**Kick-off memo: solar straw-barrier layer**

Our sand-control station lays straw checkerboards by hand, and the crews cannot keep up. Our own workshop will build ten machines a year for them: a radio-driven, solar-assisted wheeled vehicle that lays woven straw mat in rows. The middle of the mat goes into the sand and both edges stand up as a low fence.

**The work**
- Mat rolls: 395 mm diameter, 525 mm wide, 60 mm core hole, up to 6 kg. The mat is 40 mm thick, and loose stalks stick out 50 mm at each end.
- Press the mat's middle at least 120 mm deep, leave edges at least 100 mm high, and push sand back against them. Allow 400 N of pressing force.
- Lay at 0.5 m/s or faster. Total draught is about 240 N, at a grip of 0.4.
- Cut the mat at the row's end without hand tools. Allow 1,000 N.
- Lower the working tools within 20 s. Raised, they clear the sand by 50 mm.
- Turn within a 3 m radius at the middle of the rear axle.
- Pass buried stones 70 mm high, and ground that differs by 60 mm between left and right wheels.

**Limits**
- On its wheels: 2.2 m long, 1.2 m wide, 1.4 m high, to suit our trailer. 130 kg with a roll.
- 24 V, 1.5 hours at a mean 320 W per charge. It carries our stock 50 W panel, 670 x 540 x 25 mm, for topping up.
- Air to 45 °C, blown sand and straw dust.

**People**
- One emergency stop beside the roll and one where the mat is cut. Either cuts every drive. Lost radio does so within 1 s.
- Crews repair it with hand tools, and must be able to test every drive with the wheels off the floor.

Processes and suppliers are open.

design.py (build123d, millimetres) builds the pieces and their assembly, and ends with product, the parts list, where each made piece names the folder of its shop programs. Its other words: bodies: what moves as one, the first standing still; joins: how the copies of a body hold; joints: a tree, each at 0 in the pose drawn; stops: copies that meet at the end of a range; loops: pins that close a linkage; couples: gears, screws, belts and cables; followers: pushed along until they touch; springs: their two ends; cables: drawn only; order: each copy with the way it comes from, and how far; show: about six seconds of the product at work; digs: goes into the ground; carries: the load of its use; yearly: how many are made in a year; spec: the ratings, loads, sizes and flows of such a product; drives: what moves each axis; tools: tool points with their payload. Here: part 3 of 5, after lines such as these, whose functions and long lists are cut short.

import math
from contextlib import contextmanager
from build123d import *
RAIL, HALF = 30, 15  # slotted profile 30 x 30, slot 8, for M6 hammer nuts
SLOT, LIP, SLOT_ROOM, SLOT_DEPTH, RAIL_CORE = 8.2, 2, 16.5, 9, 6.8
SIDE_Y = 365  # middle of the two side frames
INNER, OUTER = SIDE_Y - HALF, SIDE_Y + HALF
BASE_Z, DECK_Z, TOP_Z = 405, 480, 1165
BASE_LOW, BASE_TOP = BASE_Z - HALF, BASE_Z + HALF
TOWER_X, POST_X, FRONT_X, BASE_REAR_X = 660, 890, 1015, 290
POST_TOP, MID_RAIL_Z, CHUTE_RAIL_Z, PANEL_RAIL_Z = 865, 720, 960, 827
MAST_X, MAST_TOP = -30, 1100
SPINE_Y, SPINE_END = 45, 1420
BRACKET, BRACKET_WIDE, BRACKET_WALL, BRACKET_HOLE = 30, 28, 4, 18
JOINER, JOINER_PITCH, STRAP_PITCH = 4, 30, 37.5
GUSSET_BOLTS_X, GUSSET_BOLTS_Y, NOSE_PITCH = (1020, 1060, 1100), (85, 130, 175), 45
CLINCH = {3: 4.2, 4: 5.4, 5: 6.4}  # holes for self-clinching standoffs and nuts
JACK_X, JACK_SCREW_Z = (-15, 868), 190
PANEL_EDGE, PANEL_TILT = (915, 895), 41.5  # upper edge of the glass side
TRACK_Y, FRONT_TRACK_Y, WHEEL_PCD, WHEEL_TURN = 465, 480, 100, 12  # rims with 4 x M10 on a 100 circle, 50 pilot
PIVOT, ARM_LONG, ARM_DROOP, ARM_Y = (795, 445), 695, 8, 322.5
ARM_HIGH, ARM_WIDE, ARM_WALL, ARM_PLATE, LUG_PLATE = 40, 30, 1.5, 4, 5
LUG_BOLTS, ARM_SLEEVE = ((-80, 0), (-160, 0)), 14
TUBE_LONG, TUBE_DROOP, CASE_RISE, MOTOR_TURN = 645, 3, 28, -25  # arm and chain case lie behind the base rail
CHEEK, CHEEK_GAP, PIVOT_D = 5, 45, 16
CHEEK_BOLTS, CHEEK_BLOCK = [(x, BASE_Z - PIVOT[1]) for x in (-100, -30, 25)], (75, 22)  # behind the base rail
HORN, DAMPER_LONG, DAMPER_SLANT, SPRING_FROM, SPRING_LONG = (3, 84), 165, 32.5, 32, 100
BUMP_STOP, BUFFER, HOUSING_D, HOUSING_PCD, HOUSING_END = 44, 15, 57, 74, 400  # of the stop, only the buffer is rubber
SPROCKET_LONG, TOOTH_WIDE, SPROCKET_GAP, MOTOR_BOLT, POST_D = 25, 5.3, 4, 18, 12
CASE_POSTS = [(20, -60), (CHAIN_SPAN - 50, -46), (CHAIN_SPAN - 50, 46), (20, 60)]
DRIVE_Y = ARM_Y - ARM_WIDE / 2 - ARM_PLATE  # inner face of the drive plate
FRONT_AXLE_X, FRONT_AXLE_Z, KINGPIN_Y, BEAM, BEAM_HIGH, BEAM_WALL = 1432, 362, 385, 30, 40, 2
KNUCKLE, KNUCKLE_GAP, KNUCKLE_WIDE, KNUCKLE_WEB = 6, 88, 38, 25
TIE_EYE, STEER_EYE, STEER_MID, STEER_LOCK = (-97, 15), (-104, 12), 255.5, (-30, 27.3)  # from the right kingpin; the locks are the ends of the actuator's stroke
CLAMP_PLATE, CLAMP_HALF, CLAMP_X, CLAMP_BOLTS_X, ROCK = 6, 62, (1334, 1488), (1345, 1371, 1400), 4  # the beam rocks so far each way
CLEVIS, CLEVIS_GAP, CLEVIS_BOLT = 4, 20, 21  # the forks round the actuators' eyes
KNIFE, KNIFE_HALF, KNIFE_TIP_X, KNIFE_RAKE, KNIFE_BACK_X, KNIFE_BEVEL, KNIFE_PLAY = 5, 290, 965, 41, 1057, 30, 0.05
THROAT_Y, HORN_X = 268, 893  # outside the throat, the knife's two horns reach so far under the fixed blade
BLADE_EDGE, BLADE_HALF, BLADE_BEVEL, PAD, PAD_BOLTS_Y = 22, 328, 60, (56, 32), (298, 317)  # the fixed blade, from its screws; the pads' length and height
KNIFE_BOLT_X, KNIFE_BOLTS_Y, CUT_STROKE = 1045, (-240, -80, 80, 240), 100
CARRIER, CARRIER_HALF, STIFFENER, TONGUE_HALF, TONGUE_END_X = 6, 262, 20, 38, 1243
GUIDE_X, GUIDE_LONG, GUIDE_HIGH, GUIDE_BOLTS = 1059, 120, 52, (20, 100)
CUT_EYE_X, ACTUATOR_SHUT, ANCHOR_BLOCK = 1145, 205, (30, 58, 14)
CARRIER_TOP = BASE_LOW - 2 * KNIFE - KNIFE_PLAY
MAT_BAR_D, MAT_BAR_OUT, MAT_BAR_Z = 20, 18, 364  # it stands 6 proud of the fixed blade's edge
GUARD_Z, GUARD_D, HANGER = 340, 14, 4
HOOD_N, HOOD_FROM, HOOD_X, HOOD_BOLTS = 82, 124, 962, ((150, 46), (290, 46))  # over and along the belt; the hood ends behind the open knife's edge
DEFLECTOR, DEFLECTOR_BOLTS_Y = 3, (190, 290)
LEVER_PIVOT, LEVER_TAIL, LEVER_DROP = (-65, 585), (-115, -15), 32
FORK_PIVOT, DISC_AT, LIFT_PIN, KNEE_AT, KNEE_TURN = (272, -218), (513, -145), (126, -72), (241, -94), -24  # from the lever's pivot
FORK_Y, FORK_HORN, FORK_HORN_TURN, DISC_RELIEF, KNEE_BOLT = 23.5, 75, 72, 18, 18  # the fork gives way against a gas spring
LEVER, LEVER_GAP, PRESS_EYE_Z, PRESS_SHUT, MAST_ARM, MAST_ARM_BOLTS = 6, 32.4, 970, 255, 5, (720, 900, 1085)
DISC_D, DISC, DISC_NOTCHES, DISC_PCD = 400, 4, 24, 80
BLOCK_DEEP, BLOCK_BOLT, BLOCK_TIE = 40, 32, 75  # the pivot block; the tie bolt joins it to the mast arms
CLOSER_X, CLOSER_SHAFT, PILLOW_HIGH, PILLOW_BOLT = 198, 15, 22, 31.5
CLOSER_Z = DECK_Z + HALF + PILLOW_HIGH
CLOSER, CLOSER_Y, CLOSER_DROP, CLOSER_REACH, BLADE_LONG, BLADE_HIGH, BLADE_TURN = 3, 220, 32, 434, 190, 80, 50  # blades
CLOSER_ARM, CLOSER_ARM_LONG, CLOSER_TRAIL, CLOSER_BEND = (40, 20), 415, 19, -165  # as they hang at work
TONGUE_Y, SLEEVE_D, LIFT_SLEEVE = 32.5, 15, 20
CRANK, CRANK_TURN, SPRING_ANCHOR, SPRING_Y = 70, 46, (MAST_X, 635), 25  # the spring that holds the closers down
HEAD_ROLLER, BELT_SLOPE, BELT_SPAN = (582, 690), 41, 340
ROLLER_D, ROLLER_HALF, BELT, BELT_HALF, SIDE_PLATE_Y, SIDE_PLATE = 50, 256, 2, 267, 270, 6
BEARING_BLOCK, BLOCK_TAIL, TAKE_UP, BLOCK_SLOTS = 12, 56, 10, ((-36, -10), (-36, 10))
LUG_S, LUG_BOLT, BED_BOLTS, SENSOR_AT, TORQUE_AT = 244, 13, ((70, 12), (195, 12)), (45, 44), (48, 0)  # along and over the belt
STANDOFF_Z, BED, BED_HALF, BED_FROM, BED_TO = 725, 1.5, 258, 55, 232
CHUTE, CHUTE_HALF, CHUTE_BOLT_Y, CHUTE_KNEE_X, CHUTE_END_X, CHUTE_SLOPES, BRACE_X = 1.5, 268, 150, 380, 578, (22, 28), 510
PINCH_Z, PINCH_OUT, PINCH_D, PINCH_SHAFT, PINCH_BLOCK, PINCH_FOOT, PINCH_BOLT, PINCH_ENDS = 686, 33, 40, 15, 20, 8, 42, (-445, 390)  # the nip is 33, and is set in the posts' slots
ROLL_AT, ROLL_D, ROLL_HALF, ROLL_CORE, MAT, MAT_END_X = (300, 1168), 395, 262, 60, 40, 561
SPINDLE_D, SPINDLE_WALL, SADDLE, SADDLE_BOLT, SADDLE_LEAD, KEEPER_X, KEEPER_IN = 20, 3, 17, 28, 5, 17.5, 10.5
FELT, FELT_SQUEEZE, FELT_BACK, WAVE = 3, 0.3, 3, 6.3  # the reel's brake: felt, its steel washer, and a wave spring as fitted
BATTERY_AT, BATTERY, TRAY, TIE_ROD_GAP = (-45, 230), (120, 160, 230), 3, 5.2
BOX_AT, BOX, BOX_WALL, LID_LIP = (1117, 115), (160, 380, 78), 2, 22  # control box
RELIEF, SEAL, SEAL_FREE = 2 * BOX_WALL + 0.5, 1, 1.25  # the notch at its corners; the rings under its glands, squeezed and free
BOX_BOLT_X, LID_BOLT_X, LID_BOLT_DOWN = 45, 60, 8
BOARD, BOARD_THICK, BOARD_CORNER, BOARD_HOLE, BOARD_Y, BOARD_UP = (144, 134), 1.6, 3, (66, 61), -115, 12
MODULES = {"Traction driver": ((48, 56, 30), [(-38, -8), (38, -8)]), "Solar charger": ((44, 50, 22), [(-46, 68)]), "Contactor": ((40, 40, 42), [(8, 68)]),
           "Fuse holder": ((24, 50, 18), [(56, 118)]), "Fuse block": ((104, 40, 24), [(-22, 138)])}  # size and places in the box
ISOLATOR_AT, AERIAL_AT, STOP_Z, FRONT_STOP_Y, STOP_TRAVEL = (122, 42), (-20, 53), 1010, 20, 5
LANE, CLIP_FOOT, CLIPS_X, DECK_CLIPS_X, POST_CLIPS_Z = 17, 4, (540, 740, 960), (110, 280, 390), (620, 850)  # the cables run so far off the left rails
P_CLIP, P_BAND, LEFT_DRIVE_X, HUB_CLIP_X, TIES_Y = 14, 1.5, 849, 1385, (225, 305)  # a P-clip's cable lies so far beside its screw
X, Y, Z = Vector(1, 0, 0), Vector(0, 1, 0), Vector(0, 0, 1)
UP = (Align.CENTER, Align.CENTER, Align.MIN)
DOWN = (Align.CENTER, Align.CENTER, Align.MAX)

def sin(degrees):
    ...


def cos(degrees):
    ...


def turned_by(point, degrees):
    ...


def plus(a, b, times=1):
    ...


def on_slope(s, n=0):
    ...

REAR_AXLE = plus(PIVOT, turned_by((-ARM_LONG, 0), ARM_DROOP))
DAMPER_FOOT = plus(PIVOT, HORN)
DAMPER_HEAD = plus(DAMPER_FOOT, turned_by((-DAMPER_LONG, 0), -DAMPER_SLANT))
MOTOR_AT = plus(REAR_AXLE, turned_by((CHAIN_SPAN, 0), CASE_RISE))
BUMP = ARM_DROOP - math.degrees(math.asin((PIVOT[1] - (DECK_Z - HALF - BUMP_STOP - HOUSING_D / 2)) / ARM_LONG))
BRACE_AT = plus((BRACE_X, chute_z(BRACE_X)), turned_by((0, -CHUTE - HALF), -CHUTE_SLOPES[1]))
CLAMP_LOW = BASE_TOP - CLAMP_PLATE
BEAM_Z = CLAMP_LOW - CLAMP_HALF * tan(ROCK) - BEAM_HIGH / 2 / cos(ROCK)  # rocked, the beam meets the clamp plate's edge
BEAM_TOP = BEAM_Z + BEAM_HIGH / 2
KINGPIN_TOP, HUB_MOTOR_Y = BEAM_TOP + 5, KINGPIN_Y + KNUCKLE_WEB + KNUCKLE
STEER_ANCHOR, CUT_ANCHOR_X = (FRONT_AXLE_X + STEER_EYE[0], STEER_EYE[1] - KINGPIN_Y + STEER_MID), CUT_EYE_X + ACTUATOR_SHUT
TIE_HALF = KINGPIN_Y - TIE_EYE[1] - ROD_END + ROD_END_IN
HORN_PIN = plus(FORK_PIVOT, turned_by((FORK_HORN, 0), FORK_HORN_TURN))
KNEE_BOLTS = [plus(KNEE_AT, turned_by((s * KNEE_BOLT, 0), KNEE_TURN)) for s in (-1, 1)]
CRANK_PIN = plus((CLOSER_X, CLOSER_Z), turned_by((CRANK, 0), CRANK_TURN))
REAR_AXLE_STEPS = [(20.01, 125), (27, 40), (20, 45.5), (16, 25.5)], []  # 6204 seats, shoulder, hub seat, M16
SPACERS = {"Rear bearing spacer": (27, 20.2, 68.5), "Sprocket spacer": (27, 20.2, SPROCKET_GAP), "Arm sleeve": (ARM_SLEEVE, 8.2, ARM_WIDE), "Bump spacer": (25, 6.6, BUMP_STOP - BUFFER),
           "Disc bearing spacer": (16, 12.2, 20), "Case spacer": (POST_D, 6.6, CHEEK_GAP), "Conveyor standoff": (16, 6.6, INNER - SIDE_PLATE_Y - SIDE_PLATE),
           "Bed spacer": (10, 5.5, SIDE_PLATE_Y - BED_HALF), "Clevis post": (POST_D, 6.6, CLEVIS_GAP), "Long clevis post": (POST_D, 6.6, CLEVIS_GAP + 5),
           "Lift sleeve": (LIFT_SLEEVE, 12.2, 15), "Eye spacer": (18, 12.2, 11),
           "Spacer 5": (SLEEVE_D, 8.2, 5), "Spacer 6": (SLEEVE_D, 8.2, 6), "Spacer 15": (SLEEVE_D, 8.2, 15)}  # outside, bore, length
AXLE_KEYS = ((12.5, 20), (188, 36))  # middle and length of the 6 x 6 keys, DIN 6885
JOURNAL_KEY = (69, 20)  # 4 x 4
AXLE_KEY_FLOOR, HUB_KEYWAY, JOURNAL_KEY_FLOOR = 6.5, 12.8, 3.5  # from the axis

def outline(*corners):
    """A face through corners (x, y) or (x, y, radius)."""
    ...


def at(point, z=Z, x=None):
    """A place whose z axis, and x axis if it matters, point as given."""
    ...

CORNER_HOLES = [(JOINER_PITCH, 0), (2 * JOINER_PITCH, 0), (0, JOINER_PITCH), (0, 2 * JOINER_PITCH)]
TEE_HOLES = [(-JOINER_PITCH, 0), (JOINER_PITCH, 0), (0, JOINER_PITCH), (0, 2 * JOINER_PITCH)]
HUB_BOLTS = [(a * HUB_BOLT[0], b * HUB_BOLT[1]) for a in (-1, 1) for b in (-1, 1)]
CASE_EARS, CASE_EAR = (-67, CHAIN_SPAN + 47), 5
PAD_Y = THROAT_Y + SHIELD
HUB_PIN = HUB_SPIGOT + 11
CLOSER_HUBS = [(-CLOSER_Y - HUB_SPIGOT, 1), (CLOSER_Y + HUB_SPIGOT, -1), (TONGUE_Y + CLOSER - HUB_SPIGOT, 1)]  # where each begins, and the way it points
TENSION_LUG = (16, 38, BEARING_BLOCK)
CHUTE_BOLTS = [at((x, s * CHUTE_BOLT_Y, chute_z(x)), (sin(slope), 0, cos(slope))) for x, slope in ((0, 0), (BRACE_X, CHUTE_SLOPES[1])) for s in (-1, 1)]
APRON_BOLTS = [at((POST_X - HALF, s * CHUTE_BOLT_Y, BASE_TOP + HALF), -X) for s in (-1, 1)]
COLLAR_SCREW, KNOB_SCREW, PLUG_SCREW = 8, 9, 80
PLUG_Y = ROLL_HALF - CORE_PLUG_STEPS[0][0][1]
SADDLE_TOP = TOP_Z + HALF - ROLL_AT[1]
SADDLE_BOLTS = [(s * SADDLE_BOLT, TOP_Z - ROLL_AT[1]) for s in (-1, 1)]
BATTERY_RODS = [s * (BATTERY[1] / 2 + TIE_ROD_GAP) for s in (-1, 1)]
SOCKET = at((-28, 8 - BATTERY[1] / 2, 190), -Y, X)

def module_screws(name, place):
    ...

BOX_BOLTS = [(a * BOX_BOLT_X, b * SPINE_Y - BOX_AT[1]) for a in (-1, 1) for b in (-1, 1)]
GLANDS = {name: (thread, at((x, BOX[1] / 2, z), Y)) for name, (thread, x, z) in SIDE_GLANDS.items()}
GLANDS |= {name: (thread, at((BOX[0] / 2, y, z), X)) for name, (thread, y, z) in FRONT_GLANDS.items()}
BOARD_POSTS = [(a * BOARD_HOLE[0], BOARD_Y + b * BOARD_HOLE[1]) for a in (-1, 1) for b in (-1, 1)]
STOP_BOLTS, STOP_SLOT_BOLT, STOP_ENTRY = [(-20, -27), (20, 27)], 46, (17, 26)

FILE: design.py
def make_bush(bore, outside, long, flange):
    """The flange, 1 thick, seats on z = 0."""
    with BuildPart() as bush:
        Cylinder(outside / 2, long - 1, align=DOWN)
        Cylinder(flange / 2, 1, align=UP)
        Hole(bore / 2 + 0.025)
    return bush.part


def make_hammer_nut():
    """Turned and tight: z = 0 bears under the lips, the slot runs along x."""
    long, wide, high, bevel = 16, 7.8, 4.2, 2.2
    with BuildPart() as nut:
        extrude(Plane.YZ * outline((-long / 2, 0), (-long / 2, bevel - high), (bevel - long / 2, -high), (long / 2 - bevel, -high), (long / 2, bevel - high), (long / 2, 0)), wide / 2, both=True)
        extrude(outline((wide / 2, long / 2, 3.5), (-wide / 2, long / 2), (-wide / 2, -long / 2, 3.5), (wide / 2, -long / 2)), -high, mode=Mode.INTERSECT)
        Cylinder(wide / 2 - 0.05, 1.6, align=UP)
        Hole(3)
    return nut.part


def make_clinch_nut(d):
    with BuildPart() as nut:
        Cylinder({4: 7.9, 5: 8.7}[d] / 2, 2, align=UP)
        Cylinder(CLINCH[d] / 2, 0.9, align=DOWN)
        Hole(d / 2)
    return nut.part


def make_gland(thread):
    flats, cap, high, bore = {12: (15, 16.7, 22, 6.5), 16: (19, 21.2, 25, 10)}[thread]
    with BuildPart() as gland:
        with BuildSketch():
            RegularPolygon(flats / 2, 6, major_radius=False)
        extrude(amount=3.5)
        revolve(Plane.XZ * outline((0, -8), (thread / 2, -8), (thread / 2, 5.5), (cap / 2, 5.5), (cap / 2, high, 4), (0, high)), Axis.Z)
        Hole(bore / 2)
    return gland.part


# ================================================================ where each copy goes, in the order of assembly
# Screws that have no lock nut or jam nut go in with medium threadlocker, which also seals those in the control box's floor
PLACES, BODIES, JOINS, STEPS, CARRIED_BY = {}, {"frame": []}, [], [[]], ["frame"]
SIDES = ((-1, "right"), (1, "left"))


def copy(piece, place, body=None):
    PLACES.setdefault(piece, []).append(place)
    name = f"{piece}-{len(PLACES[piece])}"
    BODIES.setdefault(body or CARRIED_BY[-1], []).append(name)
    return name


def step(names, way, travel, **more):
    STEPS[-1].append({"put": names, **({"from": list(Vector(way).normalized()), "travel": travel} if STEPS[-1] and way is not None else {}), **more})
    return names


def put(piece, place, way=Z, travel=60, body=None, **more):
    return step([copy(piece, place, body)], way, travel, **more)[0]


def unit(parts, way, travel=60):
    """The parts of one bought unit, each as (piece, place, body), in one step."""
    return step([copy(*part) for part in parts], way, travel)


def join(a, b, how):
    JOINS.append([a, b, how])


@contextmanager
def moving(body):
    CARRIED_BY.append(body)
    yield
    CARRIED_BY.pop()


@contextmanager
def bench(name, way, travel=0, **more):
    """What is built aside first, and then comes in as one."""
    STEPS.append([])
    yield
    steps = STEPS.pop()
    STEPS[-1].append({"group": name, "steps": steps})
    step(["@" + name], way, travel, **more)


def spot(place, x=0, y=0, z=0):
    return (place * Pos(x, y, z)).position


def axial(piece, place, travel=60, body=None):
    """A screw, nut or washer that comes down its own axis."""
    return put(piece, place, place.z_axis.direction, travel, body)


def screws(piece, points, way, body=None, clear=10):
    return step([copy(piece, at(p, way), body) for p in points], way, int(piece.rpartition("x")[2]) + clear)


def nuts(piece, points, way, travel=12):
    step([copy(piece, at(p, way)) for p in points], way, travel)


def side_view(s, near, thick, point=(0, 0), angle=0):
    """The place of a flat piece that lies from near to near + thick on the side s, with its x and y in the side view."""
    return at((point[0], -near if s < 0 else near + thick, point[1]), -Y, (cos(angle), 0, sin(angle)))


def outward(s, y, point, angle=0):
    """The place of a round piece that begins at y on the side s and points outward."""
    return at((point[0], s * y, point[1]), Y * s, (cos(angle), 0, sin(angle)))


def hammer_nuts(slots):
    """Each slot is (point on the rail's face, that face's normal, the slot's direction)."""
    for point, normal, along in slots:
        put("Hammer nut", at(Vector(point) - normal * LIP, normal, along), normal, 12, turn={"at": list(Vector(point)), "axis": list(normal), "angle": 90})


def slot_screws(slots, grip, piece=None, clear=10):
    for point, normal, _ in slots:
        screws(piece or f"Cap screw M6x{10 if grip < 4 else 12}", [Vector(point) + normal * grip], normal, clear=clear)


def washed_screws(slots, grip, piece):
    """On acetal, each screw bears on a large washer."""
    for point, normal, _ in slots:
        axial("Large washer M6", at(Vector(point) + normal * grip, normal), 10)
    slot_screws(slots, grip + 1.6, piece)


def slotted(piece, place, slots, grip, way=None, screw=None):
    hammer_nuts(slots)
    name = put(piece, place, slots[0][1] if way is None else way, 30)
    slot_screws(slots, grip, screw, 22 if piece == "Corner bracket" else 10)
    return name


def bracket(corner, a, b, crossed=False, second=None):
    """A corner bracket with legs along a and b. crossed: the first leg lies across its rail. second: that leg's screw, if it is not in a slot along b."""
    corner = Vector(corner)
    slots = [(corner + a * HALF, b, a.cross(b)) if crossed else (corner + a * BRACKET_HOLE, b, a), second or (corner + b * BRACKET_HOLE, a, b)]
    slotted("Corner bracket", at(corner, b, a), slots, BRACKET_WALL, a + b)


def joiner(piece, holes, corner, a, b, normal):
    """A flat joining plate with its x along a and its y along b, on the face with that normal."""
    corner, flipped = Vector(corner), a.cross(b).dot(normal) < 0
    slots = [(corner + a * x + b * y, normal, b if y else a) for x, y in holes]
    slotted(piece, at(corner + normal * (JOINER * flipped), a.cross(b), a), slots, JOINER)


def strap(top, normal, slots_along):
    top = Vector(top)
    slotted("Strap", at(top - Z * STRAP_PITCH, normal, Z), [(top - Z * (k * STRAP_PITCH), normal, along) for k, along in enumerate(slots_along)], JOINER)


def p_clip(d, point, normal, way, slot):
    """For a cable so thick, which runs along way."""
    slotted(f"P-clip {d}", at(point, normal, way), [(point, normal, slot)], 2, screw="Button screw M6x10")


def cross_rail(x, z, way):
    return put("Cross rail", at((x, -INNER, z), Y), way, 40)


def between_posts(x, z, brackets):
    cross_rail(x, z, X)
    for s, _ in SIDES:
        bracket(Vector(x, s * INNER, z) + brackets * HALF, Y * -s, brackets)


def bearing(size, place, way, shaft, inner_body, seat, outer_body, travel=40, tight=(True, True)):
    inner, outer = unit([(f"Bearing {size} inner ring", place, inner_body), (f"Bearing {size} outer ring", place, outer_body)], way, travel)
    for ring, other, pressed in ((inner, shaft, tight[0]), (outer, seat, tight[1])):
        if other and pressed:
            join(ring, other, "press")
    return inner, outer


def pivot_pin(d, long, place):
    """A shoulder screw with its lock nut."""
    name = axial(f"Shoulder screw {d}x{long}", place, long + 2 * d)
    axial(f"Lock nut M{d - 2}", place * Pos(0, 0, -long) * Rot(180, 0, 0), 25)
    return name


def clevis(seat, way, beside, gap, through):
    """A fork round an actuator's eye: from the seat, two posts stand out along way and carry the clevis plate. Pin and screws go on through so much metal."""
    seat, posts = Vector(seat), [Vector(seat) + beside * (s * CLEVIS_BOLT) for s in (-1, 1)]
    long = 5 * math.ceil((CLEVIS + gap + through) / 5)
    step([copy("Clevis post" if gap == CLEVIS_GAP else "Long clevis post", at(p, way)) for p in posts], way, 30)
    put("Clevis plate", at(seat + way * gap, way, beside), way, 20)
    screws(f"Cap screw M6x{long}", [p + way * (gap + CLEVIS) for p in posts], way)
    pivot_pin(8, long, at(seat + way * ((long + CLEVIS + gap - through) / 2), way))


def actuator(kind, shut, foot, head, pin, bodies, way):
    """From its rear pin to its front pin; the motor lies toward the rod's direction crossed with pin."""
    along = (Vector(head) - Vector(foot)).normalized()
    place = at(foot, along, pin.cross(along))
    out = (Vector(head) - Vector(foot)).length - shut
    return unit([(f"{kind} actuator housing", place, bodies[0]), (f"{kind} actuator rod", place * Pos(0, 0, out), bodies[1])], way)


def xz(point, y=0):
    return Vector(point[0], y, point[1])


SLOPE, PANEL_NORMAL = Vector(cos(PANEL_TILT), 0, -sin(PANEL_TILT)), Vector(sin(PANEL_TILT), 0, cos(PANEL_TILT))
PANEL = at(xz(PANEL_EDGE), PANEL_NORMAL, SLOPE)
NAMED = {}  # copies that the joints, drives and stops refer to

def build_frame():
    jacks = step([copy("Scissor jack", Pos(x, s * SIDE_Y, 0) * Rot(0, 0, 180 * (x > 0))) for x in JACK_X for s, _ in SIDES], Z, 0)
    put("Rear beam", at((MAST_X, -OUTER, BASE_Z), Y))
    for k, (s, _) in enumerate(SIDES):
        post = put("Rear post", at((0, s * SIDE_Y, BASE_LOW)))
        bracket((-HALF, s * SIDE_Y, BASE_TOP), -X, Z, crossed=True)
        put("Base rail", at((BASE_REAR_X, s * SIDE_Y, BASE_Z), X))
        join(jacks[k], post, "rests")
    cross_rail(FRONT_X, BASE_Z, Z)
    for s, _ in SIDES:
        bracket((FRONT_X - HALF, s * INNER, BASE_Z), -X, Y * -s)
        face = FRONT_X - HALF
        slotted("Deflector", at((face - DEFLECTOR * (s > 0), 0, BASE_Z), X * s, Y * s), [((face, s * y, BASE_Z), -X, Y) for y in DEFLECTOR_BOLTS_Y], DEFLECTOR,
                screw="Button screw M6x10")
    rail = cross_rail(POST_X, BASE_Z, Z)
    for y in (-110, 50, 200):
        p_clip(10, (POST_X - HALF, y, BASE_Z), -X, -Y, Y)  # they keep the right drive's cable away from the belt
    for jack in jacks[2:]:
        join(jack, rail, "rests")  # most of each head lies under the base rail at this rail's end
    for s, _ in SIDES:
        y, out = s * SIDE_Y, Y * s
        bracket((POST_X - HALF, s * INNER, BASE_Z), -X, -out)
        put("Tower post", at((TOWER_X, y, BASE_TOP)))
        bracket((TOWER_X + HALF, y, BASE_TOP), X, Z)
        put("Panel post", at((POST_X, y, BASE_TOP)))
        joiner("Tee plate", TEE_HOLES, (POST_X, s * OUTER, BASE_Z), X, Z, out)
        bracket((POST_X + HALF, y, BASE_TOP), X, Z)
        put("Packer", at((BASE_REAR_X + HALF, y, BASE_TOP)))
        corner = Vector(TOWER_X - HALF, y, DECK_Z - HALF)
        in_post = [(corner - Z * BRACKET_HOLE, -X, Z)]
        hammer_nuts(in_post)
        with bench(f"deck rail {s}", Z, 60):
            put("Side rail", at((HALF, y, DECK_Z), X))
            slotted("Corner bracket", at(corner, -Z, -X), [(corner - X * BRACKET_HOLE, -Z, X)], BRACKET_WALL)
        slot_screws(in_post, BRACKET_WALL, clear=22)
        strap((BASE_REAR_X + HALF, s * OUTER, DECK_Z), out, (X, Z, X))
        put("Side rail", at((HALF, y, TOP_Z), X))
        for x, way in ((0, X), (TOWER_X, -X)):
            bracket(Vector(x, y, DECK_Z + HALF) + way * HALF, way, Z)
            bracket(Vector(x, y, TOP_Z - HALF) + way * HALF, way, -Z)
            joiner("Corner plate", CORNER_HOLES, (x, s * OUTER, TOP_Z), way, -Z, out)
    for x, z, brackets in ((POST_X, BASE_TOP + HALF, Z), (0, MID_RAIL_Z, Z), (0, CHUTE_RAIL_Z, -Z)):
        between_posts(x, z, brackets)
    put("Mast", at((MAST_X, 0, BASE_TOP)), -X)
    joiner("Tee plate", TEE_HOLES, (MAST_X - HALF, 0, BASE_Z), Y, Z, -X)
    for z in (MID_RAIL_Z, CHUTE_RAIL_Z):
        bracket((-HALF, 0, z - HALF), X, -Z, crossed=True)
    for s, side in SIDES:
        with bench(f"spine {s}", Z, 40):
            put("Spine", at((FRONT_X - HALF, s * SPINE_Y, BASE_TOP + HALF), X))
            put("Centre post", at((FRONT_X, s * SPINE_Y, BASE_TOP + RAIL)))
            strap((FRONT_X, s * (SPINE_Y - HALF), BASE_TOP + HALF + 2 * STRAP_PITCH), Y * -s, (Z, Z, X))
        slots = [((x, s * (SPINE_Y + HALF), BASE_TOP + HALF), Y * s, X) for x in GUSSET_BOLTS_X] + [((FRONT_X, s * y, BASE_TOP), Z, Y) for y in GUSSET_BOLTS_Y]
        slotted(f"Spine gusset {side}", Pos(0, 0, BASE_TOP), slots, JOINER, Z)


CHEEK_IN = INNER - 2 * CHEEK - CHEEK_GAP


def cheek_slots(s):
    return [(xz(plus(PIVOT, p), s * INNER), Y * -s, X) for p in CHEEK_BOLTS]


def cheek_screws(s, slots):
    nuts("Washer M6", [Vector(point.X, s * CHEEK_IN, point.Z) for point, _, _ in slots], Y * -s)
    slot_screws(slots, INNER - CHEEK_IN + 1.6, "Cap screw M6x65")


def build_trailing_arm(s, side):
    arm, wheel, motor, out = f"{side} arm", f"{side} rear wheel", f"{side} motor shaft", Y * s
    posts = [plus(REAR_AXLE, turned_by(p, CASE_RISE)) for p in CASE_POSTS]
    lug_bolts = [plus(PIVOT, turned_by(p, TUBE_DROOP)) for p in LUG_BOLTS]
    tube_in, tube_out, case_in = ARM_Y - ARM_WIDE / 2, ARM_Y + ARM_WIDE / 2, DRIVE_Y - CHEEK_GAP

    def flat(near, thick, point=REAR_AXLE):
        return side_view(s, near, thick, point, TUBE_DROOP if point == PIVOT else CASE_RISE)

    def round_(y, point=REAR_AXLE, turn=0):
        return outward(s, y, point, CASE_RISE + turn)

    stop_at = Vector(PIVOT[0] - ARM_LONG * cos(ARM_DROOP - BUMP), s * SIDE_Y, DECK_Z - HALF)
    hammer_nuts([(stop_at, -Z, X)])
    axial("Bump spacer", at(stop_at, -Z), 20)
    NAMED[side, "bump stop"] = axial("Bump stop", at(stop_at - Z * (BUMP_STOP - BUFFER), -Z), 45)
    hammer_nuts(cheek_slots(s))
    put("Pivot cheek", side_view(s, INNER - CHEEK, CHEEK, PIVOT), -out)
    with bench(f"{side} trailing arm", -out, 175), moving(arm):
        tube = put("Arm tube", flat(ARM_Y, 0, PIVOT))
        boss = put("Pivot boss", round_(ARM_Y - CHEEK_GAP / 2 + 1.2, PIVOT), out)
        join(boss, tube, "weld")  # MIG fillets
        for point in lug_bolts:
            join(put("Arm sleeve", round_(tube_in, point), out), tube, "weld")  # TIG, ground flush
        for piece, near, way in (("Axle plate", tube_out, out), ("Drive plate", DRIVE_Y, -out)):
            join(put(piece, flat(near, ARM_PLATE), way), tube, "weld")
        for near, way in ((tube_out, out), (tube_in - LUG_PLATE, -out)):
            put("Damper lug", flat(near, LUG_PLATE, PIVOT), way)
        screws("Hexagon bolt M8x50", [xz(p, s * (tube_out + LUG_PLATE)) for p in lug_bolts], out)
        step([copy("Lock nut M8", at(xz(p, s * (tube_in - LUG_PLATE)), -out)) for p in lug_bolts], -out, 20)
        for way in (-1, 1):
            join(axial("Plain bush 16", at(xz(PIVOT, s * ARM_Y + way * (CHEEK_GAP / 2 - 1.2)), Y * way), 30), boss, "press")
        housing = NAMED[side, "housing"] = put("Axle housing", round_(DRIVE_Y), out)
        circle = [spot(round_(tube_out), *turned_by((HOUSING_PCD / 2, 0), a)) for a in range(45, 360, 90)]
        screws("Cap screw M6x20", [p + out * (ARM_PLATE + 8) for p in circle], out)
        for p in circle:
            put("Lock nut M6", at(p, -out), None, path=[list(out * -10), list((p - xz(REAR_AXLE, p.Y)) * 2)])  # in between the plates
        inner = [bearing("6204", round_(DRIVE_Y), -out, None, wheel, housing, arm)[0]]
        put("Rear bearing spacer", round_(DRIVE_Y + 14), out, 100, wheel)
        inner.append(bearing("6204", round_(HOUSING_END - 14), out, None, wheel, housing, arm)[0])
        with moving(wheel):
            start, teeth = HOUSING_END - REAR_AXLE_STEPS[0][0][1], DRIVE_Y - SPROCKET_GAP - SPROCKET_LONG
            axle = put("Rear axle", round_(start), out, 135)
            for ring in inner:
                join(ring, axle, "press")
            put("Sprocket spacer", round_(DRIVE_Y - SPROCKET_GAP), -out)
            for (middle, long), piece in zip(AXLE_KEYS, ("Key 6x20", "Key 6x36")):
                place = round_(start) * Location(Plane((AXLE_KEY_FLOOR, 0, middle), x_dir=Y, z_dir=X))
                join(axial(piece, place, 10), axle, "press")
            NAMED[side, "big"] = put("Axle sprocket", round_(teeth), -out)
            axial("Large washer M8", at(xz(REAR_AXLE, s * teeth), -out), 10)
            screws("Cap screw M8x16", [xz(REAR_AXLE, s * (teeth - 2))], -out)
        step([copy("Case spacer", round_(case_in, p)) for p in posts], -out, 20)
        with bench(f"{side} gearmotor", -out, 60):
            NAMED[side, "motor"] = unit([(f"Traction motor {side}", round_(case_in - ARM_PLATE, MOTOR_AT, MOTOR_TURN), arm), ("Traction output", round_(case_in - ARM_PLATE, MOTOR_AT), motor)], Z)
            put("Motor plate", flat(case_in - ARM_PLATE, ARM_PLATE), out)
            square = [spot(round_(case_in, MOTOR_AT, MOTOR_TURN), a * MOTOR_BOLT, b * MOTOR_BOLT) for a in (-1, 1) for b in (-1, 1)]
            nuts("Washer M6", square, out)
            screws("Hexagon bolt M6x16", [p + out * 1.6 for p in square], out)  # an open spanner reaches them between the plates
            NAMED[side, "small"] = put("Motor sprocket", round_(teeth, MOTOR_AT), out, body=motor)
            axial("Set screw M5x6", round_(teeth, MOTOR_AT) * at((15.5, 0, 15), X), 15, motor)
        screws("Cap screw M6x60", [xz(p, s * (case_in - ARM_PLATE)) for p in posts], -out)
        nuts("Lock nut M6", [xz(p, s * tube_in) for p in posts], out)
        NAMED[side, "chain"] = put("Roller chain", flat(teeth + TOOTH_WIDE / 2, 0), None, in_place="opened")
        case = flat(case_in + CHEEK_GAP / 2, 0)
        for place in (case * Rot(180, 0, 0), case):
            put("Chain case", place, place.y_axis.direction, 80)
        for x in CASE_EARS:
            screws("Cap screw M4x16", [spot(case, x, CASE_EAR)], case.y_axis.direction)
            nuts("Lock nut M4", [spot(case, x, -CASE_EAR)], -case.y_axis.direction)
        along = xz(DAMPER_HEAD) - xz(DAMPER_FOOT)
        damper = at(xz(DAMPER_FOOT, s * ARM_Y), along)
        NAMED[side, "damper"] = unit([("Damper body", damper, f"{side} damper"), ("Damper rod", damper, f"{side} damper rod"),
                                      ("Damper spring", damper * Pos(0, 0, SPRING_FROM), f"{side} damper")], -along)
        pivot_pin(8, 40, at(xz(DAMPER_HEAD, s * (tube_out + LUG_PLATE)), out))
    put("Case spacer", outward(s, CHEEK_IN + CHEEK, plus(PIVOT, CHEEK_BOLTS[0])), -out)
    put("Pivot cheek", side_view(s, CHEEK_IN, CHEEK, PIVOT), -out, 30)
    cheek_screws(s, cheek_slots(s)[:1])
    pivot_pin(8, 55, at(xz(DAMPER_FOOT, s * CHEEK_IN), -out))


def build_rear_suspension():
    """The cheeks hang on their rear screws until the shaft has brought them into line."""
    for s, side in SIDES:
        build_trailing_arm(s, side)
    put("Pivot shaft", at(xz(PIVOT, -INNER), Y), -Y, 2 * INNER + 40)
    for s, _ in SIDES:
        put("Cheek block", outward(s, CHEEK_IN + CHEEK, (PIVOT[0] + (CHEEK_BOLTS[1][0] + CHEEK_BOLTS[2][0]) / 2, BASE_Z)), -Z, 80)
        cheek_screws(s, cheek_slots(s)[1:])
        axial("Large washer M8", outward(s, INNER, PIVOT), 40)
        screws("Cap screw M8x16", [xz(PIVOT, s * (INNER + 2))], Y * s)


ROCKER = Vector(FRONT_AXLE_X, 0, BEAM_Z)


def build_front_beam():
    slots, inside = [((x, s * SPINE_Y, BASE_TOP), -Z, X) for x in CLAMP_BOLTS_X for s, _ in SIDES], KNUCKLE_GAP / 2
    hammer_nuts(slots)
    with bench("rocker bracket", -Z, 60):
        plate = NAMED["clamp plate"] = put("Clamp plate", Pos(0, 0, CLAMP_LOW))
        for way in (-1, 1):
            join(put("Rocker cheek", at(ROCKER + X * (way * inside), X * way, Y * way), -Z, 20), plate, "weld")  # MIG fillets
    slot_screws(slots, CLAMP_PLATE)
    with bench("front beam", -Z, 60), moving("front axle"):
        beam = NAMED["beam"] = put("Axle beam", at(ROCKER, Y, -X))
        bosses = [(put("Rocker boss", at(ROCKER - X * (inside - 1.2), X), X, 80), ROCKER, X)]
        for s, _ in SIDES:
            middle = Vector(FRONT_AXLE_X, s * KINGPIN_Y, KINGPIN_TOP - inside)
            bosses.append((put("Kingpin boss", at(middle - Z * (inside - 1.2)), Y * s), middle, Z))
        join(put("Steering lug", Pos(*STEER_ANCHOR, BEAM_TOP)), beam, "weld")
        for boss, middle, axis in bosses:
            join(boss, beam, "weld")
            for way in (-1, 1):
                join(axial("Bronze bush 12", at(middle + axis * (way * (inside - 1.2)), axis * way), 25), boss, "press")
    pivot_pin(12, 100, at(ROCKER + X * (inside + CLAMP_PLATE), X))


def build_steering():
    centre, arm_low = (FRONT_AXLE_X, FRONT_AXLE_Z), KINGPIN_TOP - KNUCKLE_GAP - KNUCKLE
    for s, side in SIDES:
        knuckle, out, flange = f"{side} knuckle", Y * s, outward(s, HUB_MOTOR_Y, centre, 90)
        with moving(knuckle):
            with bench(knuckle, out, 60):
                put(f"Knuckle {side}", Pos(FRONT_AXLE_X, s * KINGPIN_Y, KINGPIN_TOP))
                NAMED[side, "hub motor"] = unit([("Hub motor stator", flange, knuckle), ("Hub motor shell", outward(s, HUB_MOTOR_Y, centre, WHEEL_TURN), f"{side} front wheel")], out)
                screws("Cap screw M8x16", [xz(plus(centre, p), s * (HUB_MOTOR_Y - KNUCKLE)) for p in HUB_BOLTS], -out)
            pivot_pin(12, 100, Pos(FRONT_AXLE_X, s * KINGPIN_Y, KINGPIN_TOP + KNUCKLE))
    foot, head = Vector(*STEER_ANCHOR, BEAM_TOP - 10), Vector(STEER_ANCHOR[0], STEER_EYE[1] - KINGPIN_Y, BEAM_TOP - 10)
    put("Spacer 5", at(head + Z * 10), -X, 30, "right knuckle")
    NAMED["steering"] = actuator("Short", ACTUATOR_SHUT, foot, head, Z, ("steering actuator", "steering rod"), -X)
    with moving("front axle"):
        clevis(foot + Z * 10, -Z, X, CLEVIS_GAP, CLAMP_PLATE)
    with moving("right knuckle"):
        clevis(head + Z * 15, -Z, X, CLEVIS_GAP + 5, KNUCKLE)
    ends = [Vector(FRONT_AXLE_X + TIE_EYE[0], s * (KINGPIN_Y - TIE_EYE[1]), arm_low - 6) for s, _ in SIDES]
    with bench("tie rod", -Z, 40), moving("tie rod"):
        put("Tie rod", at((ends[0].X, -TIE_HALF, ends[0].Z), Y))
        for (s, side), end in zip(SIDES, ends):
            axial("Thin nut M8", at((end.X, s * TIE_HALF, end.Z), Y * s), 20)
            unit([("Rod end", at(end, Y * s, X), "tie rod"), ("Rod end ball", at(end, Y * s, X), f"{side} knuckle")], Y * s)
    for (s, side), end in zip(SIDES, ends):
        with moving(f"{side} knuckle"):
            screws("Cap screw M8x30", [end - Z * 6], -Z)
            axial("Lock nut M8", at(end + Z * (6 + KNUCKLE)), 20)
    return ends, foot, head


def build_cutter():
    blade_low = BASE_LOW - KNIFE
    slots = [((POST_X, y, BASE_LOW), -Z, Y) for y in KNIFE_BOLTS_Y]
    pad_slots = [((POST_X, s * y, BASE_LOW), -Z, Y) for s, _ in SIDES for y in PAD_BOLTS_Y]
    hammer_nuts(pad_slots)
    NAMED["blade"] = slotted("Fixed blade", Pos(POST_X, 0, blade_low), slots, KNIFE, screw="Countersunk screw M6x12")
    guide_slots = {s: [((GUIDE_X + x, s * SPINE_Y, BASE_TOP), -Z, X) for x in GUIDE_BOLTS] for s, _ in SIDES}
    hammer_nuts(guide_slots[-1] + guide_slots[1])
    foot, head = [Vector(x, 0, CARRIER_TOP + CLEVIS_GAP / 2) for x in (CUT_ANCHOR_X, CUT_EYE_X)]
    put("Anchor block", Pos(CUT_ANCHOR_X, 0, CLAMP_LOW), -X, 40)
    NAMED["cutter"] = actuator("Cutter", ACTUATOR_SHUT, foot, head, Z, ("frame", "knife"), -Z)
    clevis((CUT_ANCHOR_X, 0, CLAMP_LOW - ANCHOR_BLOCK[2]), -Z, Y, CLEVIS_GAP, ANCHOR_BLOCK[2] + CLAMP_PLATE)
    with moving("knife"):
        with bench("knife", -Z, 40):
            put("Knife stiffener", Pos(KNIFE_BOLT_X, 0, CARRIER_TOP - CARRIER))
            put("Knife carrier", Pos(KNIFE_BOLT_X, 0, CARRIER_TOP - CARRIER))
            NAMED["knife"] = put("Knife", Pos(KNIFE_BOLT_X, 0, CARRIER_TOP))
            screws("Button screw M6x25", [(KNIFE_BOLT_X, y, CARRIER_TOP + KNIFE) for y in KNIFE_BOLTS_Y], Z)
        clevis((CUT_EYE_X, 0, CARRIER_TOP), Z, Y, CLEVIS_GAP, CARRIER)
    for s, _ in SIDES:
        put("Knife guide", at((GUIDE_X + GUIDE_LONG / 2, s * (SPINE_Y - HALF), BASE_TOP), Y * -s, X * s), Y * s, 30)
        washed_screws(guide_slots[s], GUIDE_HIGH, "Cap screw M6x60")
    with bench("cutter guard", -Z, 60):
        put("Cutter guard", Location())
        put("Mat bar", at((POST_X + MAT_BAR_OUT, -THROAT_Y, MAT_BAR_Z), Y), Z, 40)
        for s, _ in SIDES:
            put("Knife pad", at((POST_X, s * PAD_Y, blade_low), Z, X * s), Y * s, 20)
            heads = [Vector(POST_X + a * MAT_BAR_OUT, s * BLADE_HALF, MAT_BAR_Z) for a in (-1, 1)]
            nuts("Washer M8", heads, Y * s)
            screws("Cap screw M8x80", [p + Y * (s * 1.6) for p in heads], Y * s)
            axial("Lock nut M8", at((heads[0].X, s * THROAT_Y, MAT_BAR_Z), Y * -s), 25)
    washed_screws(pad_slots, KNIFE + PAD[1], "Cap screw M6x45")
    for s, _ in SIDES:
        slotted("Guard hanger", at((FRONT_X, s * SIDE_Y, BASE_LOW), Z, X * s), [((FRONT_X, s * SIDE_Y, BASE_LOW), -Z, X)], HANGER)
    put("Guard bar", at((FRONT_X, HANGER - INNER, GUARD_Z), Y), -Z, 40)
    for s, _ in SIDES:
        screws("Cap screw M6x12", [(FRONT_X, s * INNER, GUARD_Z)], Y * s)


PRESS_FOOT = (LEVER_PIVOT[0] + LEVER_TAIL[0], PRESS_EYE_Z)
PRESS_HEAD, DISC_CENTRE, FORK_AT, GAS_FOOT, GAS_HEAD = [plus(LEVER_PIVOT, p) for p in (LEVER_TAIL, DISC_AT, FORK_PIVOT, LIFT_PIN, HORN_PIN)]


def build_press():
    gap = LEVER_GAP / 2
    slots = [((MAST_X - HALF, 0, LEVER_PIVOT[1] + s * BLOCK_BOLT), -X, Z) for s in (-1, 1)]
    hammer_nuts(slots)
    with bench("pivot block", -X, 30):
        block = put("Pivot block", side_view(-1, 0, 0, LEVER_PIVOT))
        for s, _ in SIDES:
            join(axial("Bronze bush 12", outward(s, HALF, LEVER_PIVOT), 25), block, "press")
    step([copy("Washer M6", at(Vector(p) - X * BLOCK_DEEP, -X)) for p, _, _ in slots], -X, 10)
    slot_screws(slots, BLOCK_DEEP + 1.6, "Cap screw M6x50")
    for s, _ in SIDES:
        slotted("Mast arm", side_view(s, HALF, MAST_ARM, PRESS_FOOT), [((MAST_X, s * HALF, z), Y * s, Z) for z in MAST_ARM_BOLTS], MAST_ARM)
    tie = plus(LEVER_PIVOT, (0, BLOCK_TIE))
    screws("Hexagon bolt M8x50", [xz(tie, -HALF - MAST_ARM)], -Y)
    axial("Lock nut M8", outward(1, HALF + MAST_ARM, tie), 20)
    with moving("press lever"):
        for s, _ in SIDES:
            NAMED["lever"] = put("Press lever", side_view(s, gap, LEVER, LEVER_PIVOT), None, path=[[0, s * 10, 0], [-440, 0, 220]])
        pivot_pin(12, 45, outward(-1, gap + LEVER, LEVER_PIVOT))
        put("Knee block", side_view(-1, -gap, 0, plus(LEVER_PIVOT, KNEE_AT), KNEE_TURN), Z, 60)
        knees = [plus(LEVER_PIVOT, p) for p in KNEE_BOLTS]
        screws("Cap screw M6x55", [xz(p, gap + LEVER) for p in knees], Y)
        nuts("Lock nut M6", [xz(p, -gap - LEVER) for p in knees], -Y, 20)
        strut = at(xz(GAS_FOOT), xz(GAS_HEAD) - xz(GAS_FOOT))
        NAMED["gas spring"] = unit([("Gas spring body", strut, "gas spring"), ("Gas spring rod", strut, "gas spring rod")], -Z, 120)
        for point, body in ((GAS_FOOT, "press lever"), (GAS_HEAD, "disc fork")):
            step([copy("Eye spacer", outward(s, 5.1, point), body) for s, _ in SIDES], -Z, 120)
        NAMED["lift sleeve"] = put("Lift sleeve", outward(1, gap + LEVER, GAS_FOOT), Y, 20)
        pivot_pin(12, 60, outward(1, gap + LEVER + SPACERS["Lift sleeve"][2], GAS_FOOT))
    with moving("disc fork"):
        with bench("disc", X - Z, 120):
            hub = put("Disc hub", outward(1, -18, DISC_CENTRE), body="press disc")
            NAMED["disc"] = put("Press disc", outward(1, -DISC / 2, DISC_CENTRE), -Y, body="press disc")
            screws("Hexagon bolt M8x12", [spot(outward(1, -DISC / 2, DISC_CENTRE, a), DISC_PCD / 2) for a in range(0, 360, 60)], -Y, "press disc")
            bearing("6001", outward(1, 10, DISC_CENTRE), Y, None, "disc fork", hub, "press disc")
            put("Disc bearing spacer", outward(1, -10, DISC_CENTRE), -Y)
            bearing("6001", outward(-1, 10, DISC_CENTRE), -Y, None, "disc fork", hub, "press disc")
            for s, side in SIDES:
                put("Dust cap", outward(s, 18, DISC_CENTRE), Y * s, 20)
                with bench(f"{side} fork", Y * s, 20):
                    fork = put("Disc fork", side_view(s, FORK_Y, LEVER, LEVER_PIVOT))
                    join(axial("Plain bush 12", at(xz(FORK_AT, s * FORK_Y), Y * -s), 15), fork, "press")
            axial("Washer M12", outward(-1, FORK_Y + LEVER, DISC_CENTRE), 10)  # with it the stack is longer than the shoulder, and is clamped
            axial("Shoulder screw 12x60", outward(-1, FORK_Y + LEVER + 2.5, DISC_CENTRE), 85)
            axial("Washer M10", outward(1, FORK_Y + LEVER, DISC_CENTRE), 25)
            axial("Lock nut M10", outward(1, FORK_Y + LEVER + 2, DISC_CENTRE), 25)
        NAMED["horn pin"] = pivot_pin(12, 60, outward(1, FORK_Y + LEVER + 0.5, GAS_HEAD))
    with moving("press lever"):
        pivot_pin(12, 60, outward(1, FORK_Y + LEVER + 0.5, FORK_AT))
    NAMED["press"] = actuator("Press", PRESS_SHUT, xz(PRESS_FOOT), xz(PRESS_HEAD), -Y, ("press actuator", "press rod"), -X)
    step([copy("Spacer 5", outward(s, 10, PRESS_FOOT)) for s, _ in SIDES], Z, 40)
    pivot_pin(8, 40, outward(-1, HALF + MAST_ARM, PRESS_FOOT))
    with moving("press lever"):
        step([copy("Spacer 6", outward(s, gap - 6, PRESS_HEAD)) for s, _ in SIDES], -X, 40)
        pivot_pin(8, 45, outward(-1, gap + LEVER, PRESS_HEAD))


def build_closers():
    shaft_at, hubs = (CLOSER_X, CLOSER_Z), []
    anchor = [(xz(SPRING_ANCHOR, HALF), Y, Z)]
    hammer_nuts(anchor)
    put("Clevis post", outward(1, HALF, SPRING_ANCHOR), Y, 30)
    NAMED["closer spring"] = put("Closer spring", at(xz(SPRING_ANCHOR, SPRING_Y), xz(CRANK_PIN) - xz(SPRING_ANCHOR)), Y, 30)
    washed_screws(anchor, CLEVIS_GAP, "Cap screw M6x30")
    with moving("closers"):
        for (s, side), (y, way) in zip(SIDES, CLOSER_HUBS):
            with bench(f"{side} closer", xz(turned_by((0, -1), -CLOSER_TRAIL - CLOSER_DROP)), 300):
                arm = put("Closer arm", side_view(s, CLOSER_Y + CLOSER_ARM[1] / 2, 0, shaft_at, -90 - CLOSER_TRAIL - CLOSER_DROP))
                hubs.append(put("Closer hub", at(xz(shaft_at, y), Y * way, Z), Y * way, 30))
                join(hubs[-1], arm, "weld")  # TIG fillets
                join(put(f"Closer {side}", side_view(s, CLOSER_Y, 0, shaft_at, -CLOSER_DROP), Y * -s, 20), arm, "weld")
        with bench("lift tongue", Y, 60):
            tongue = NAMED["tongue"] = put("Lift tongue", side_view(1, TONGUE_Y, CLOSER, shaft_at))
            hubs.append(put("Closer hub", at(xz(shaft_at, CLOSER_HUBS[2][0]), Y, Z), Y, 30))
            join(hubs[-1], tongue, "weld")
    for s, _ in SIDES:
        slots = [((CLOSER_X + a * PILLOW_BOLT, s * SIDE_Y, DECK_Z + HALF), Z, X) for a in (-1, 1)]
        hammer_nuts(slots)
        unit([("Pillow block", side_view(s, SIDE_Y, 0, shaft_at), "frame"), ("Pillow block insert", outward(s, SIDE_Y, shaft_at, 90), "closers")], Z, 30)
        slot_screws(slots, 6)
    with moving("closers"):
        shaft = put("Closer shaft", at(xz(shaft_at, -OUTER - 3), Y, Z), -Y, 2 * OUTER + 30)
        for (y, way), hub in zip(CLOSER_HUBS, hubs):
            pin = put("Spring pin 5x30", at(xz(shaft_at, y + way * HUB_PIN) - Z * 15), Z, 45)
            join(pin, hub, "press")
            join(pin, shaft, "press")
        for s, _ in SIDES:
            axial("Set screw M4x4", outward(s, SIDE_Y, shaft_at, 90) * at((CLOSER_SHAFT / 2 + 4, 0, 11.5), X), 15)
        post = at(xz(CRANK_PIN, TONGUE_Y), -Y)
        axial("Clevis post", post, 30)
        axial("Large washer M6", post * Pos(0, 0, CLEVIS_GAP), 10)
        axial("Cap screw M6x35", post * Pos(0, 0, CLEVIS_GAP + 1.6), 45)
        axial("Lock nut M6", outward(1, TONGUE_Y + CLOSER, CRANK_PIN), 20)


def build_conveyor():
    face, down = SIDE_PLATE_Y + SIDE_PLATE, xz(turned_by((1, 0), -BELT_SLOPE))
    middle = side_view(-1, 0, 0, HEAD_ROLLER, -BELT_SLOPE)

    def round_(s, y, point):
        return outward(s, y, on_slope(*point), -BELT_SLOPE)

    def side_plate(s):
        step([copy("Bed spacer", round_(s, BED_HALF, p)) for p in BED_BOLTS], Y * s, 20)
        put("Side plate", side_view(s, SIDE_PLATE_Y, SIDE_PLATE, HEAD_ROLLER, -BELT_SLOPE), Y * s, 80)
        screws("Button screw M5x25", [xz(on_slope(*p), s * face) for p in BED_BOLTS], Y * s)

    slotted("Exit apron", Location(), [(place.position, -X, Y) for place in APRON_BOLTS], CHUTE, Z, "Button screw M6x10")
    with bench("conveyor", None, path=[list(down * -4), list(xz(turned_by((0, 90), -BELT_SLOPE))), [0, 0, 60]]):
        bed = put("Belt bed", middle)
        for s, _ in SIDES:
            for nut in step([copy("Clinch nut M5", at(xz(on_slope(*p), s * (BED_HALF - BED)), Y * -s)) for p in BED_BOLTS], Y * -s, 10):
                join(nut, bed, "press")
        side_plate(1)
        journals = {}
        for x, roller in ((0, "head roller"), (BELT_SPAN, "tail roller")):
            with bench(roller, -Y, 90), moving(roller):
                tube = NAMED[roller] = put("Roller tube", round_(1, -ROLLER_HALF, (x, 0)))
                for s, _ in SIDES:
                    journals[x, s] = put("Drive journal" if (x, s) == (0, 1) else "Roller journal", round_(s, ROLLER_HALF - 12, (x, 0)), Y * s, 30)
                    join(journals[x, s], tube, "press")
        NAMED["belt"] = put("Belt", middle, None, in_place="opened")
        side_plate(-1)
        put("Head brace", at(xz(BRACE_AT, -SIDE_PLATE_Y), Y, xz(turned_by((1, 0), -CHUTE_SLOPES[1]))), Z)
        for s, _ in SIDES:
            out = Y * s
            screws("Cap screw M8x20", [xz(BRACE_AT, s * face)], out)
            for x, roller in ((0, "head roller"), (BELT_SPAN, "tail roller")):
                with bench(f"{roller} bearing {s}", out, 70):
                    block = put("Bearing block", round_(s, face, (x, 0)))
                    bearing("6001", round_(s, face, (x, 0)), -out, journals[x, s], roller, block, "frame", 20)
                screws("Cap screw M6x20", [xz(on_slope(x + a, b), s * (face + BEARING_BLOCK)) for a, b in BLOCK_SLOTS], out)
            put("Tension lug", round_(s, face, (LUG_S, 0)), out, 20)
            screws("Cap screw M5x20", [xz(on_slope(LUG_S, a * LUG_BOLT), s * (face + BEARING_BLOCK)) for a in (-1, 1)], out)
            axial("Nut M6", at(xz(on_slope(LUG_S - TENSION_LUG[0] / 2), s * (face + BEARING_BLOCK / 2)), -down, out.cross(down)), 15)
            axial("Hexagon bolt M6x60", at(xz(on_slope(BELT_SPAN - BLOCK_TAIL - 60), s * (face + BEARING_BLOCK / 2)), -down, out.cross(down)), 70)
        key = round_(1, ROLLER_HALF - 12, (0, 0)) * Location(Plane((JOURNAL_KEY_FLOOR, 0, JOURNAL_KEY[0]), x_dir=Y, z_dir=X))
        join(axial("Key 4x20", key, 10, "head roller"), journals[0, 1], "press")
        put("Spacer 15", round_(1, face, TORQUE_AT), Y, 20)
        hanging = round_(1, face + 15, (0, 0))
        NAMED["conveyor"] = unit([("Conveyor motor", hanging, "frame"), ("Conveyor output", hanging, "head roller")], Y)
        screws("Cap screw M6x30", [xz(on_slope(*TORQUE_AT), face + 24)], Y)
        put("Mat sensor", round_(1, SIDE_PLATE_Y - 7, SENSOR_AT), Y)
        axial("Thin nut M12x1", round_(1, face, SENSOR_AT), 45)
        axial("Thin nut M12x1", at(xz(on_slope(*SENSOR_AT), SIDE_PLATE_Y), -Y), 15)
    for s, _ in SIDES:
        out, corner = Y * s, Vector(POST_X, s * face, BASE_TOP + RAIL)
        slotted("Corner bracket", at(corner, Z, out), [(corner + out * BRACKET_HOLE, Z, Y)], BRACKET_WALL, Z)
        screws("Cap screw M6x10", [corner + Z * BRACKET_HOLE + out * BRACKET_WALL], out, clear=22)
        slot = [((TOWER_X, s * INNER, STANDOFF_Z), -out, Z)]
        hammer_nuts(slot)
        put("Conveyor standoff", outward(s, face, (TOWER_X, STANDOFF_Z)), Z, 40)
        axial("Washer M6", at((TOWER_X, s * SIDE_PLATE_Y, STANDOFF_Z), -out), 10)
        slot_screws(slot, INNER - SIDE_PLATE_Y + 1.6, "Cap screw M6x90")
    with bench("hood", Z, 90):
        hood = put("Hood", Location())
        for s, _ in SIDES:
            for nut in step([copy("Clinch nut M5", at(xz(on_slope(*p), s * THROAT_Y), Y * -s)) for p in HOOD_BOLTS], Y * -s, 10):
                join(nut, hood, "press")
    for s, _ in SIDES:
        screws("Button screw M5x12", [xz(on_slope(*p), s * face) for p in HOOD_BOLTS], Y * s)
    slots = [(spot(p, z=-CHUTE), p.z_axis.direction, Y) for p in CHUTE_BOLTS]
    NAMED["chute"] = slotted("Chute", Location(), slots, CHUTE, Z, "Button screw M6x10")
    between_posts(POST_X, PANEL_RAIL_Z, -Z)
    between_posts(TOWER_X, TOP_Z, -Z)
    for s, _ in SIDES:
        joiner("Corner plate", CORNER_HOLES, (TOWER_X + HALF, s * SIDE_Y, TOP_Z), Y * -s, -Z, X)


PINCH_AT = (TOWER_X + HALF + PINCH_OUT, PINCH_Z)

def build_pinch_roller():
    near = SIDE_Y - PINCH_BLOCK / 2
    slots = [((TOWER_X + HALF, s * SIDE_Y, PINCH_Z + a * PINCH_BOLT), X, Z) for s, _ in SIDES for a in (-1, 1)]
    hammer_nuts(slots)
    with bench("pinch roller", X + Z, 40), moving("pinch roller"):
        shaft = put("Pinch shaft", at(xz(PINCH_AT, PINCH_ENDS[0]), Y))
        join(put("Pinch sleeve", at(xz(PINCH_AT, -ROLL_HALF), Y), Y, 680), shaft, "glue")
        for s, side in SIDES:
            with bench(f"{side} pinch bearing", Y * s, 100):
                block = put("Pinch block", outward(s, near, PINCH_AT), body="frame")
                bearing("6002", outward(s, near + PINCH_BLOCK - 9, PINCH_AT), Y * s, shaft, "pinch roller", block, "frame", 20)
            place = outward(s, near + PINCH_BLOCK, PINCH_AT)
            axial("Shaft collar", place, 80)
            axial("Set screw M5x6", place * at((PINCH_SHAFT / 2 + 6, 0, COLLAR_SCREW), X), 15)
        place = outward(-1, -PINCH_ENDS[0] - 18, PINCH_AT)
        axial("Feed knob", place, 30)
        axial("Set screw M5x6", place * at((PINCH_SHAFT / 2 + 6, 0, KNOB_SCREW), X), 15)
    washed_screws(slots, PINCH_FOOT, "Cap screw M6x16")


def build_reel():
    join(put("Straw mat", Location(), X * 0.3 + Z, 30), NAMED["chute"], "rests")
    saddles, felt = [at(xz(ROLL_AT, s * (INNER - SADDLE)), Y * s, X * -s) for s, _ in SIDES], INNER - SADDLE - FELT + FELT_SQUEEZE
    for (s, _), place in zip(SIDES, saddles):
        slots = [(xz(plus(ROLL_AT, p), s * INNER), Y * -s, X) for p in SADDLE_BOLTS]
        hammer_nuts(slots)
        NAMED["saddle"] = put("Saddle", place, Y * -s, 30)
        washed_screws(slots, SADDLE, "Cap screw M6x25")
    with bench("reel", Z, 250), moving("reel"):
        NAMED["roll"] = put("Straw roll", outward(1, 0, ROLL_AT))
        places = [outward(s, PLUG_Y, ROLL_AT, 90) for s, _ in SIDES]
        for place in places:
            axial("Core plug", place)
        NAMED["spindle"] = put("Spindle", outward(1, 1 - INNER, ROLL_AT, 90), Y, 2 * INNER)
        far_wall = math.sqrt((SPINDLE_D / 2 - SPINDLE_WALL) ** 2 - 2.5 ** 2)
        for (s, side), place in zip(SIDES, places):
            axial("Set screw M5x25", place * at((25 - far_wall, 0, PLUG_SCREW), X), 35)
            axial("Wave spring", outward(s, felt - FELT_BACK - WAVE, ROLL_AT), 40)
            with bench(f"{side} brake pad", Y * s, 30):
                washer = put("Washer M20", outward(s, felt - FELT_BACK, ROLL_AT))
                NAMED["felt"] = axial("Felt washer", outward(s, felt, ROLL_AT), 10)
                join(NAMED["felt"], washer, "glue")
    for place in saddles:
        top = at(spot(place, KEEPER_X, SADDLE_TOP, KEEPER_IN), Z, place.x_axis.direction)
        put("Keeper", top, Z, 20)
        axial("Wing screw", top * Pos(0, 0, JOINER), 30)


BOX_PLACE = Pos(*BOX_AT, BASE_TOP + RAIL)
BATTERY_PLACE = Pos(*BATTERY_AT, BASE_TOP + TRAY)


def build_electrics():
    long, wide, high = BOX
    slots = [(spot(BOX_PLACE, *p), Z, X) for p in BOX_BOLTS]
    hammer_nuts(slots)
    with bench("control box", Z, 40):
        box = put("Control box", BOX_PLACE)
        for k, (a, b) in enumerate(((1, 1), (-1, 1), (-1, -1), (1, -1))):
            join(put("Box corner", BOX_PLACE * Pos(a * long / 2, b * wide / 2) * Rot(0, 0, 90 * k), Z, high + 10), box, "glue")  # bedded in polyurethane sealant
        for post in step([copy("Standoff M3x12", BOX_PLACE * Pos(*p)) for p in BOARD_POSTS], -Z, 20):
            join(post, box, "press")
        seats = [at((*p, 0), -Z) for name, (_, places) in MODULES.items() for place in places for p in module_screws(name, place)]
        for seat in seats + [at((x, s * wide / 2, high - LID_BOLT_DOWN), Y * s) for x in (-LID_BOLT_X, LID_BOLT_X) for s, _ in SIDES]:
            join(axial("Clinch nut M4", BOX_PLACE * seat, 10), box, "press")
        for thread, place in GLANDS.values():
            axial(f"Sealing ring M{thread}", BOX_PLACE * place, 10)
            axial(f"Cable gland M{thread}", BOX_PLACE * place * Pos(0, 0, SEAL), 15)
            axial(f"Gland nut M{thread}", BOX_PLACE * place * Pos(0, 0, -BOX_WALL) * Rot(180, 0, 0), 15)
        axial("Bonded seal M6", at(spot(BOX_PLACE, -long / 2, *AERIAL_AT), -X), 10)
        axial("Aerial", at(spot(BOX_PLACE, -long / 2 - SEAL, *AERIAL_AT), -X, Z), 20)
        axial("Aerial nut", at(spot(BOX_PLACE, BOX_WALL - long / 2, *AERIAL_AT), X), 15)
        for name, (_, places) in MODULES.items():
            for place in places:
                put(name, BOX_PLACE * Pos(*place, BOX_WALL), Z, 90)
                screws("Cap screw M4x10", [spot(BOX_PLACE, *p, BOX_WALL + 4) for p in module_screws(name, place)], Z)
        axial("Sealing ring M16", at(spot(BOX_PLACE, long / 2, *ISOLATOR_AT), X), 10)
        axial("Isolator", at(spot(BOX_PLACE, long / 2 + SEAL, *ISOLATOR_AT), X), 40)
        axial("Thin nut M16x1.5", at(spot(BOX_PLACE, long / 2 - BOX_WALL, *ISOLATOR_AT), -X), 35)
    nuts("Bonded seal M6", [point + Z * BOX_WALL for point, _, _ in slots], Z)
    slot_screws(slots, BOX_WALL + SEAL)
    put("Controller board", BOX_PLACE * Pos(0, BOARD_Y, BOARD_UP), Z, 80)
    screws("Cap screw M3x6", [spot(BOX_PLACE, *p, BOARD_UP + BOARD_THICK) for p in BOARD_POSTS], Z)
    feet = [Vector(MAST_X, BATTERY_AT[1] + y, BASE_TOP) for y in BATTERY_RODS]
    hammer_nuts([(p, Z, Y) for p in feet])
    put("Battery tray", Pos(*BATTERY_AT, BASE_TOP), Z, 20)
    step([copy("Threaded rod M6x255", at(p + Z * 247)) for p in feet], Z, 20)
    step([copy("Nut M6", at(p + Z * TRAY)) for p in feet], Z, 250)
    join(put("Battery", BATTERY_PLACE, Z, 40), axial("Battery plug", BATTERY_PLACE * SOCKET, 20), "press")  # held by its spring contacts, and pulled by hand
    put("Battery bar", Pos(MAST_X, BATTERY_AT[1], BASE_TOP + TRAY + BATTERY[2]), Z, 25)
    step([copy("Lock nut M6", at(p + Z * (TRAY + BATTERY[2] + JOINER))) for p in feet], Z, 20)
    for name, place in (("emergency stop", at((0, OUTER, STOP_Z), Y, -X)), ("front emergency stop", at((POST_X - HALF, FRONT_STOP_Y, PANEL_RAIL_Z), -X, -Z))):
        normal = place.z_axis.direction
        slots = [(spot(place, y=a * STOP_SLOT_BOLT), normal, place.y_axis.direction) for a in (-1, 1)]
        hammer_nuts(slots)
        with bench(name, normal, 30):
            NAMED[name] = unit([("Stop station", place * Pos(0, 0, JOINER), "frame"), ("Stop button", place * Pos(0, 0, JOINER + 53), f"{name} button")], normal)
            put("Stop plate", place, -normal, 20)
            screws("Cap screw M4x10", [spot(place, *p) for p in STOP_BOLTS], -normal)
        slot_screws(slots, JOINER)


def build_clips():
    clips = [((x, OUTER, BASE_Z), Y, -X) for x in CLIPS_X] + [((x, SIDE_Y, DECK_Z + HALF), Z, -X) for x in DECK_CLIPS_X]
    for point, normal, along in clips + [((HALF, SIDE_Y, z), X, Z) for z in POST_CLIPS_Z] + [((HALF, 200, MID_RAIL_Z), X, Y)]:
        place, slots = at(point, normal, along), [(point, normal, along)]
        hammer_nuts(slots)
        put("Cable clip", place, normal, 30)
        put("Large washer M6", place * Pos(0, 0, CLIP_FOOT), along, 25)
        slot_screws(slots, CLIP_FOOT + 1.6, "Button screw M6x12", 25)
    p_clip(10, (LEFT_DRIVE_X - P_CLIP, SIDE_Y, BASE_TOP), Z, -Y, X)
    p_clip(6.5, (-HALF, 200, CHUTE_RAIL_Z), -X, Y, Y)
    p_clip(6.5, (POST_X - HALF, 240, PANEL_RAIL_Z), -X, Y, Y)
    p_clip(6.5, (POST_X - HALF, SIDE_Y, 640), -X, -Z, Z)
    for s, _ in SIDES:
        p_clip(6.5, (HUB_CLIP_X - P_CLIP, s * SPINE_Y, BASE_TOP + RAIL), Z, -Y, X)
    for y in TIES_Y:
        for s, _ in SIDES:
            join(put("Cable tie", at(ROCKER + Y * (s * y), Y, -X), None, body="front axle", in_place="tied"), NAMED["beam"], "tie")
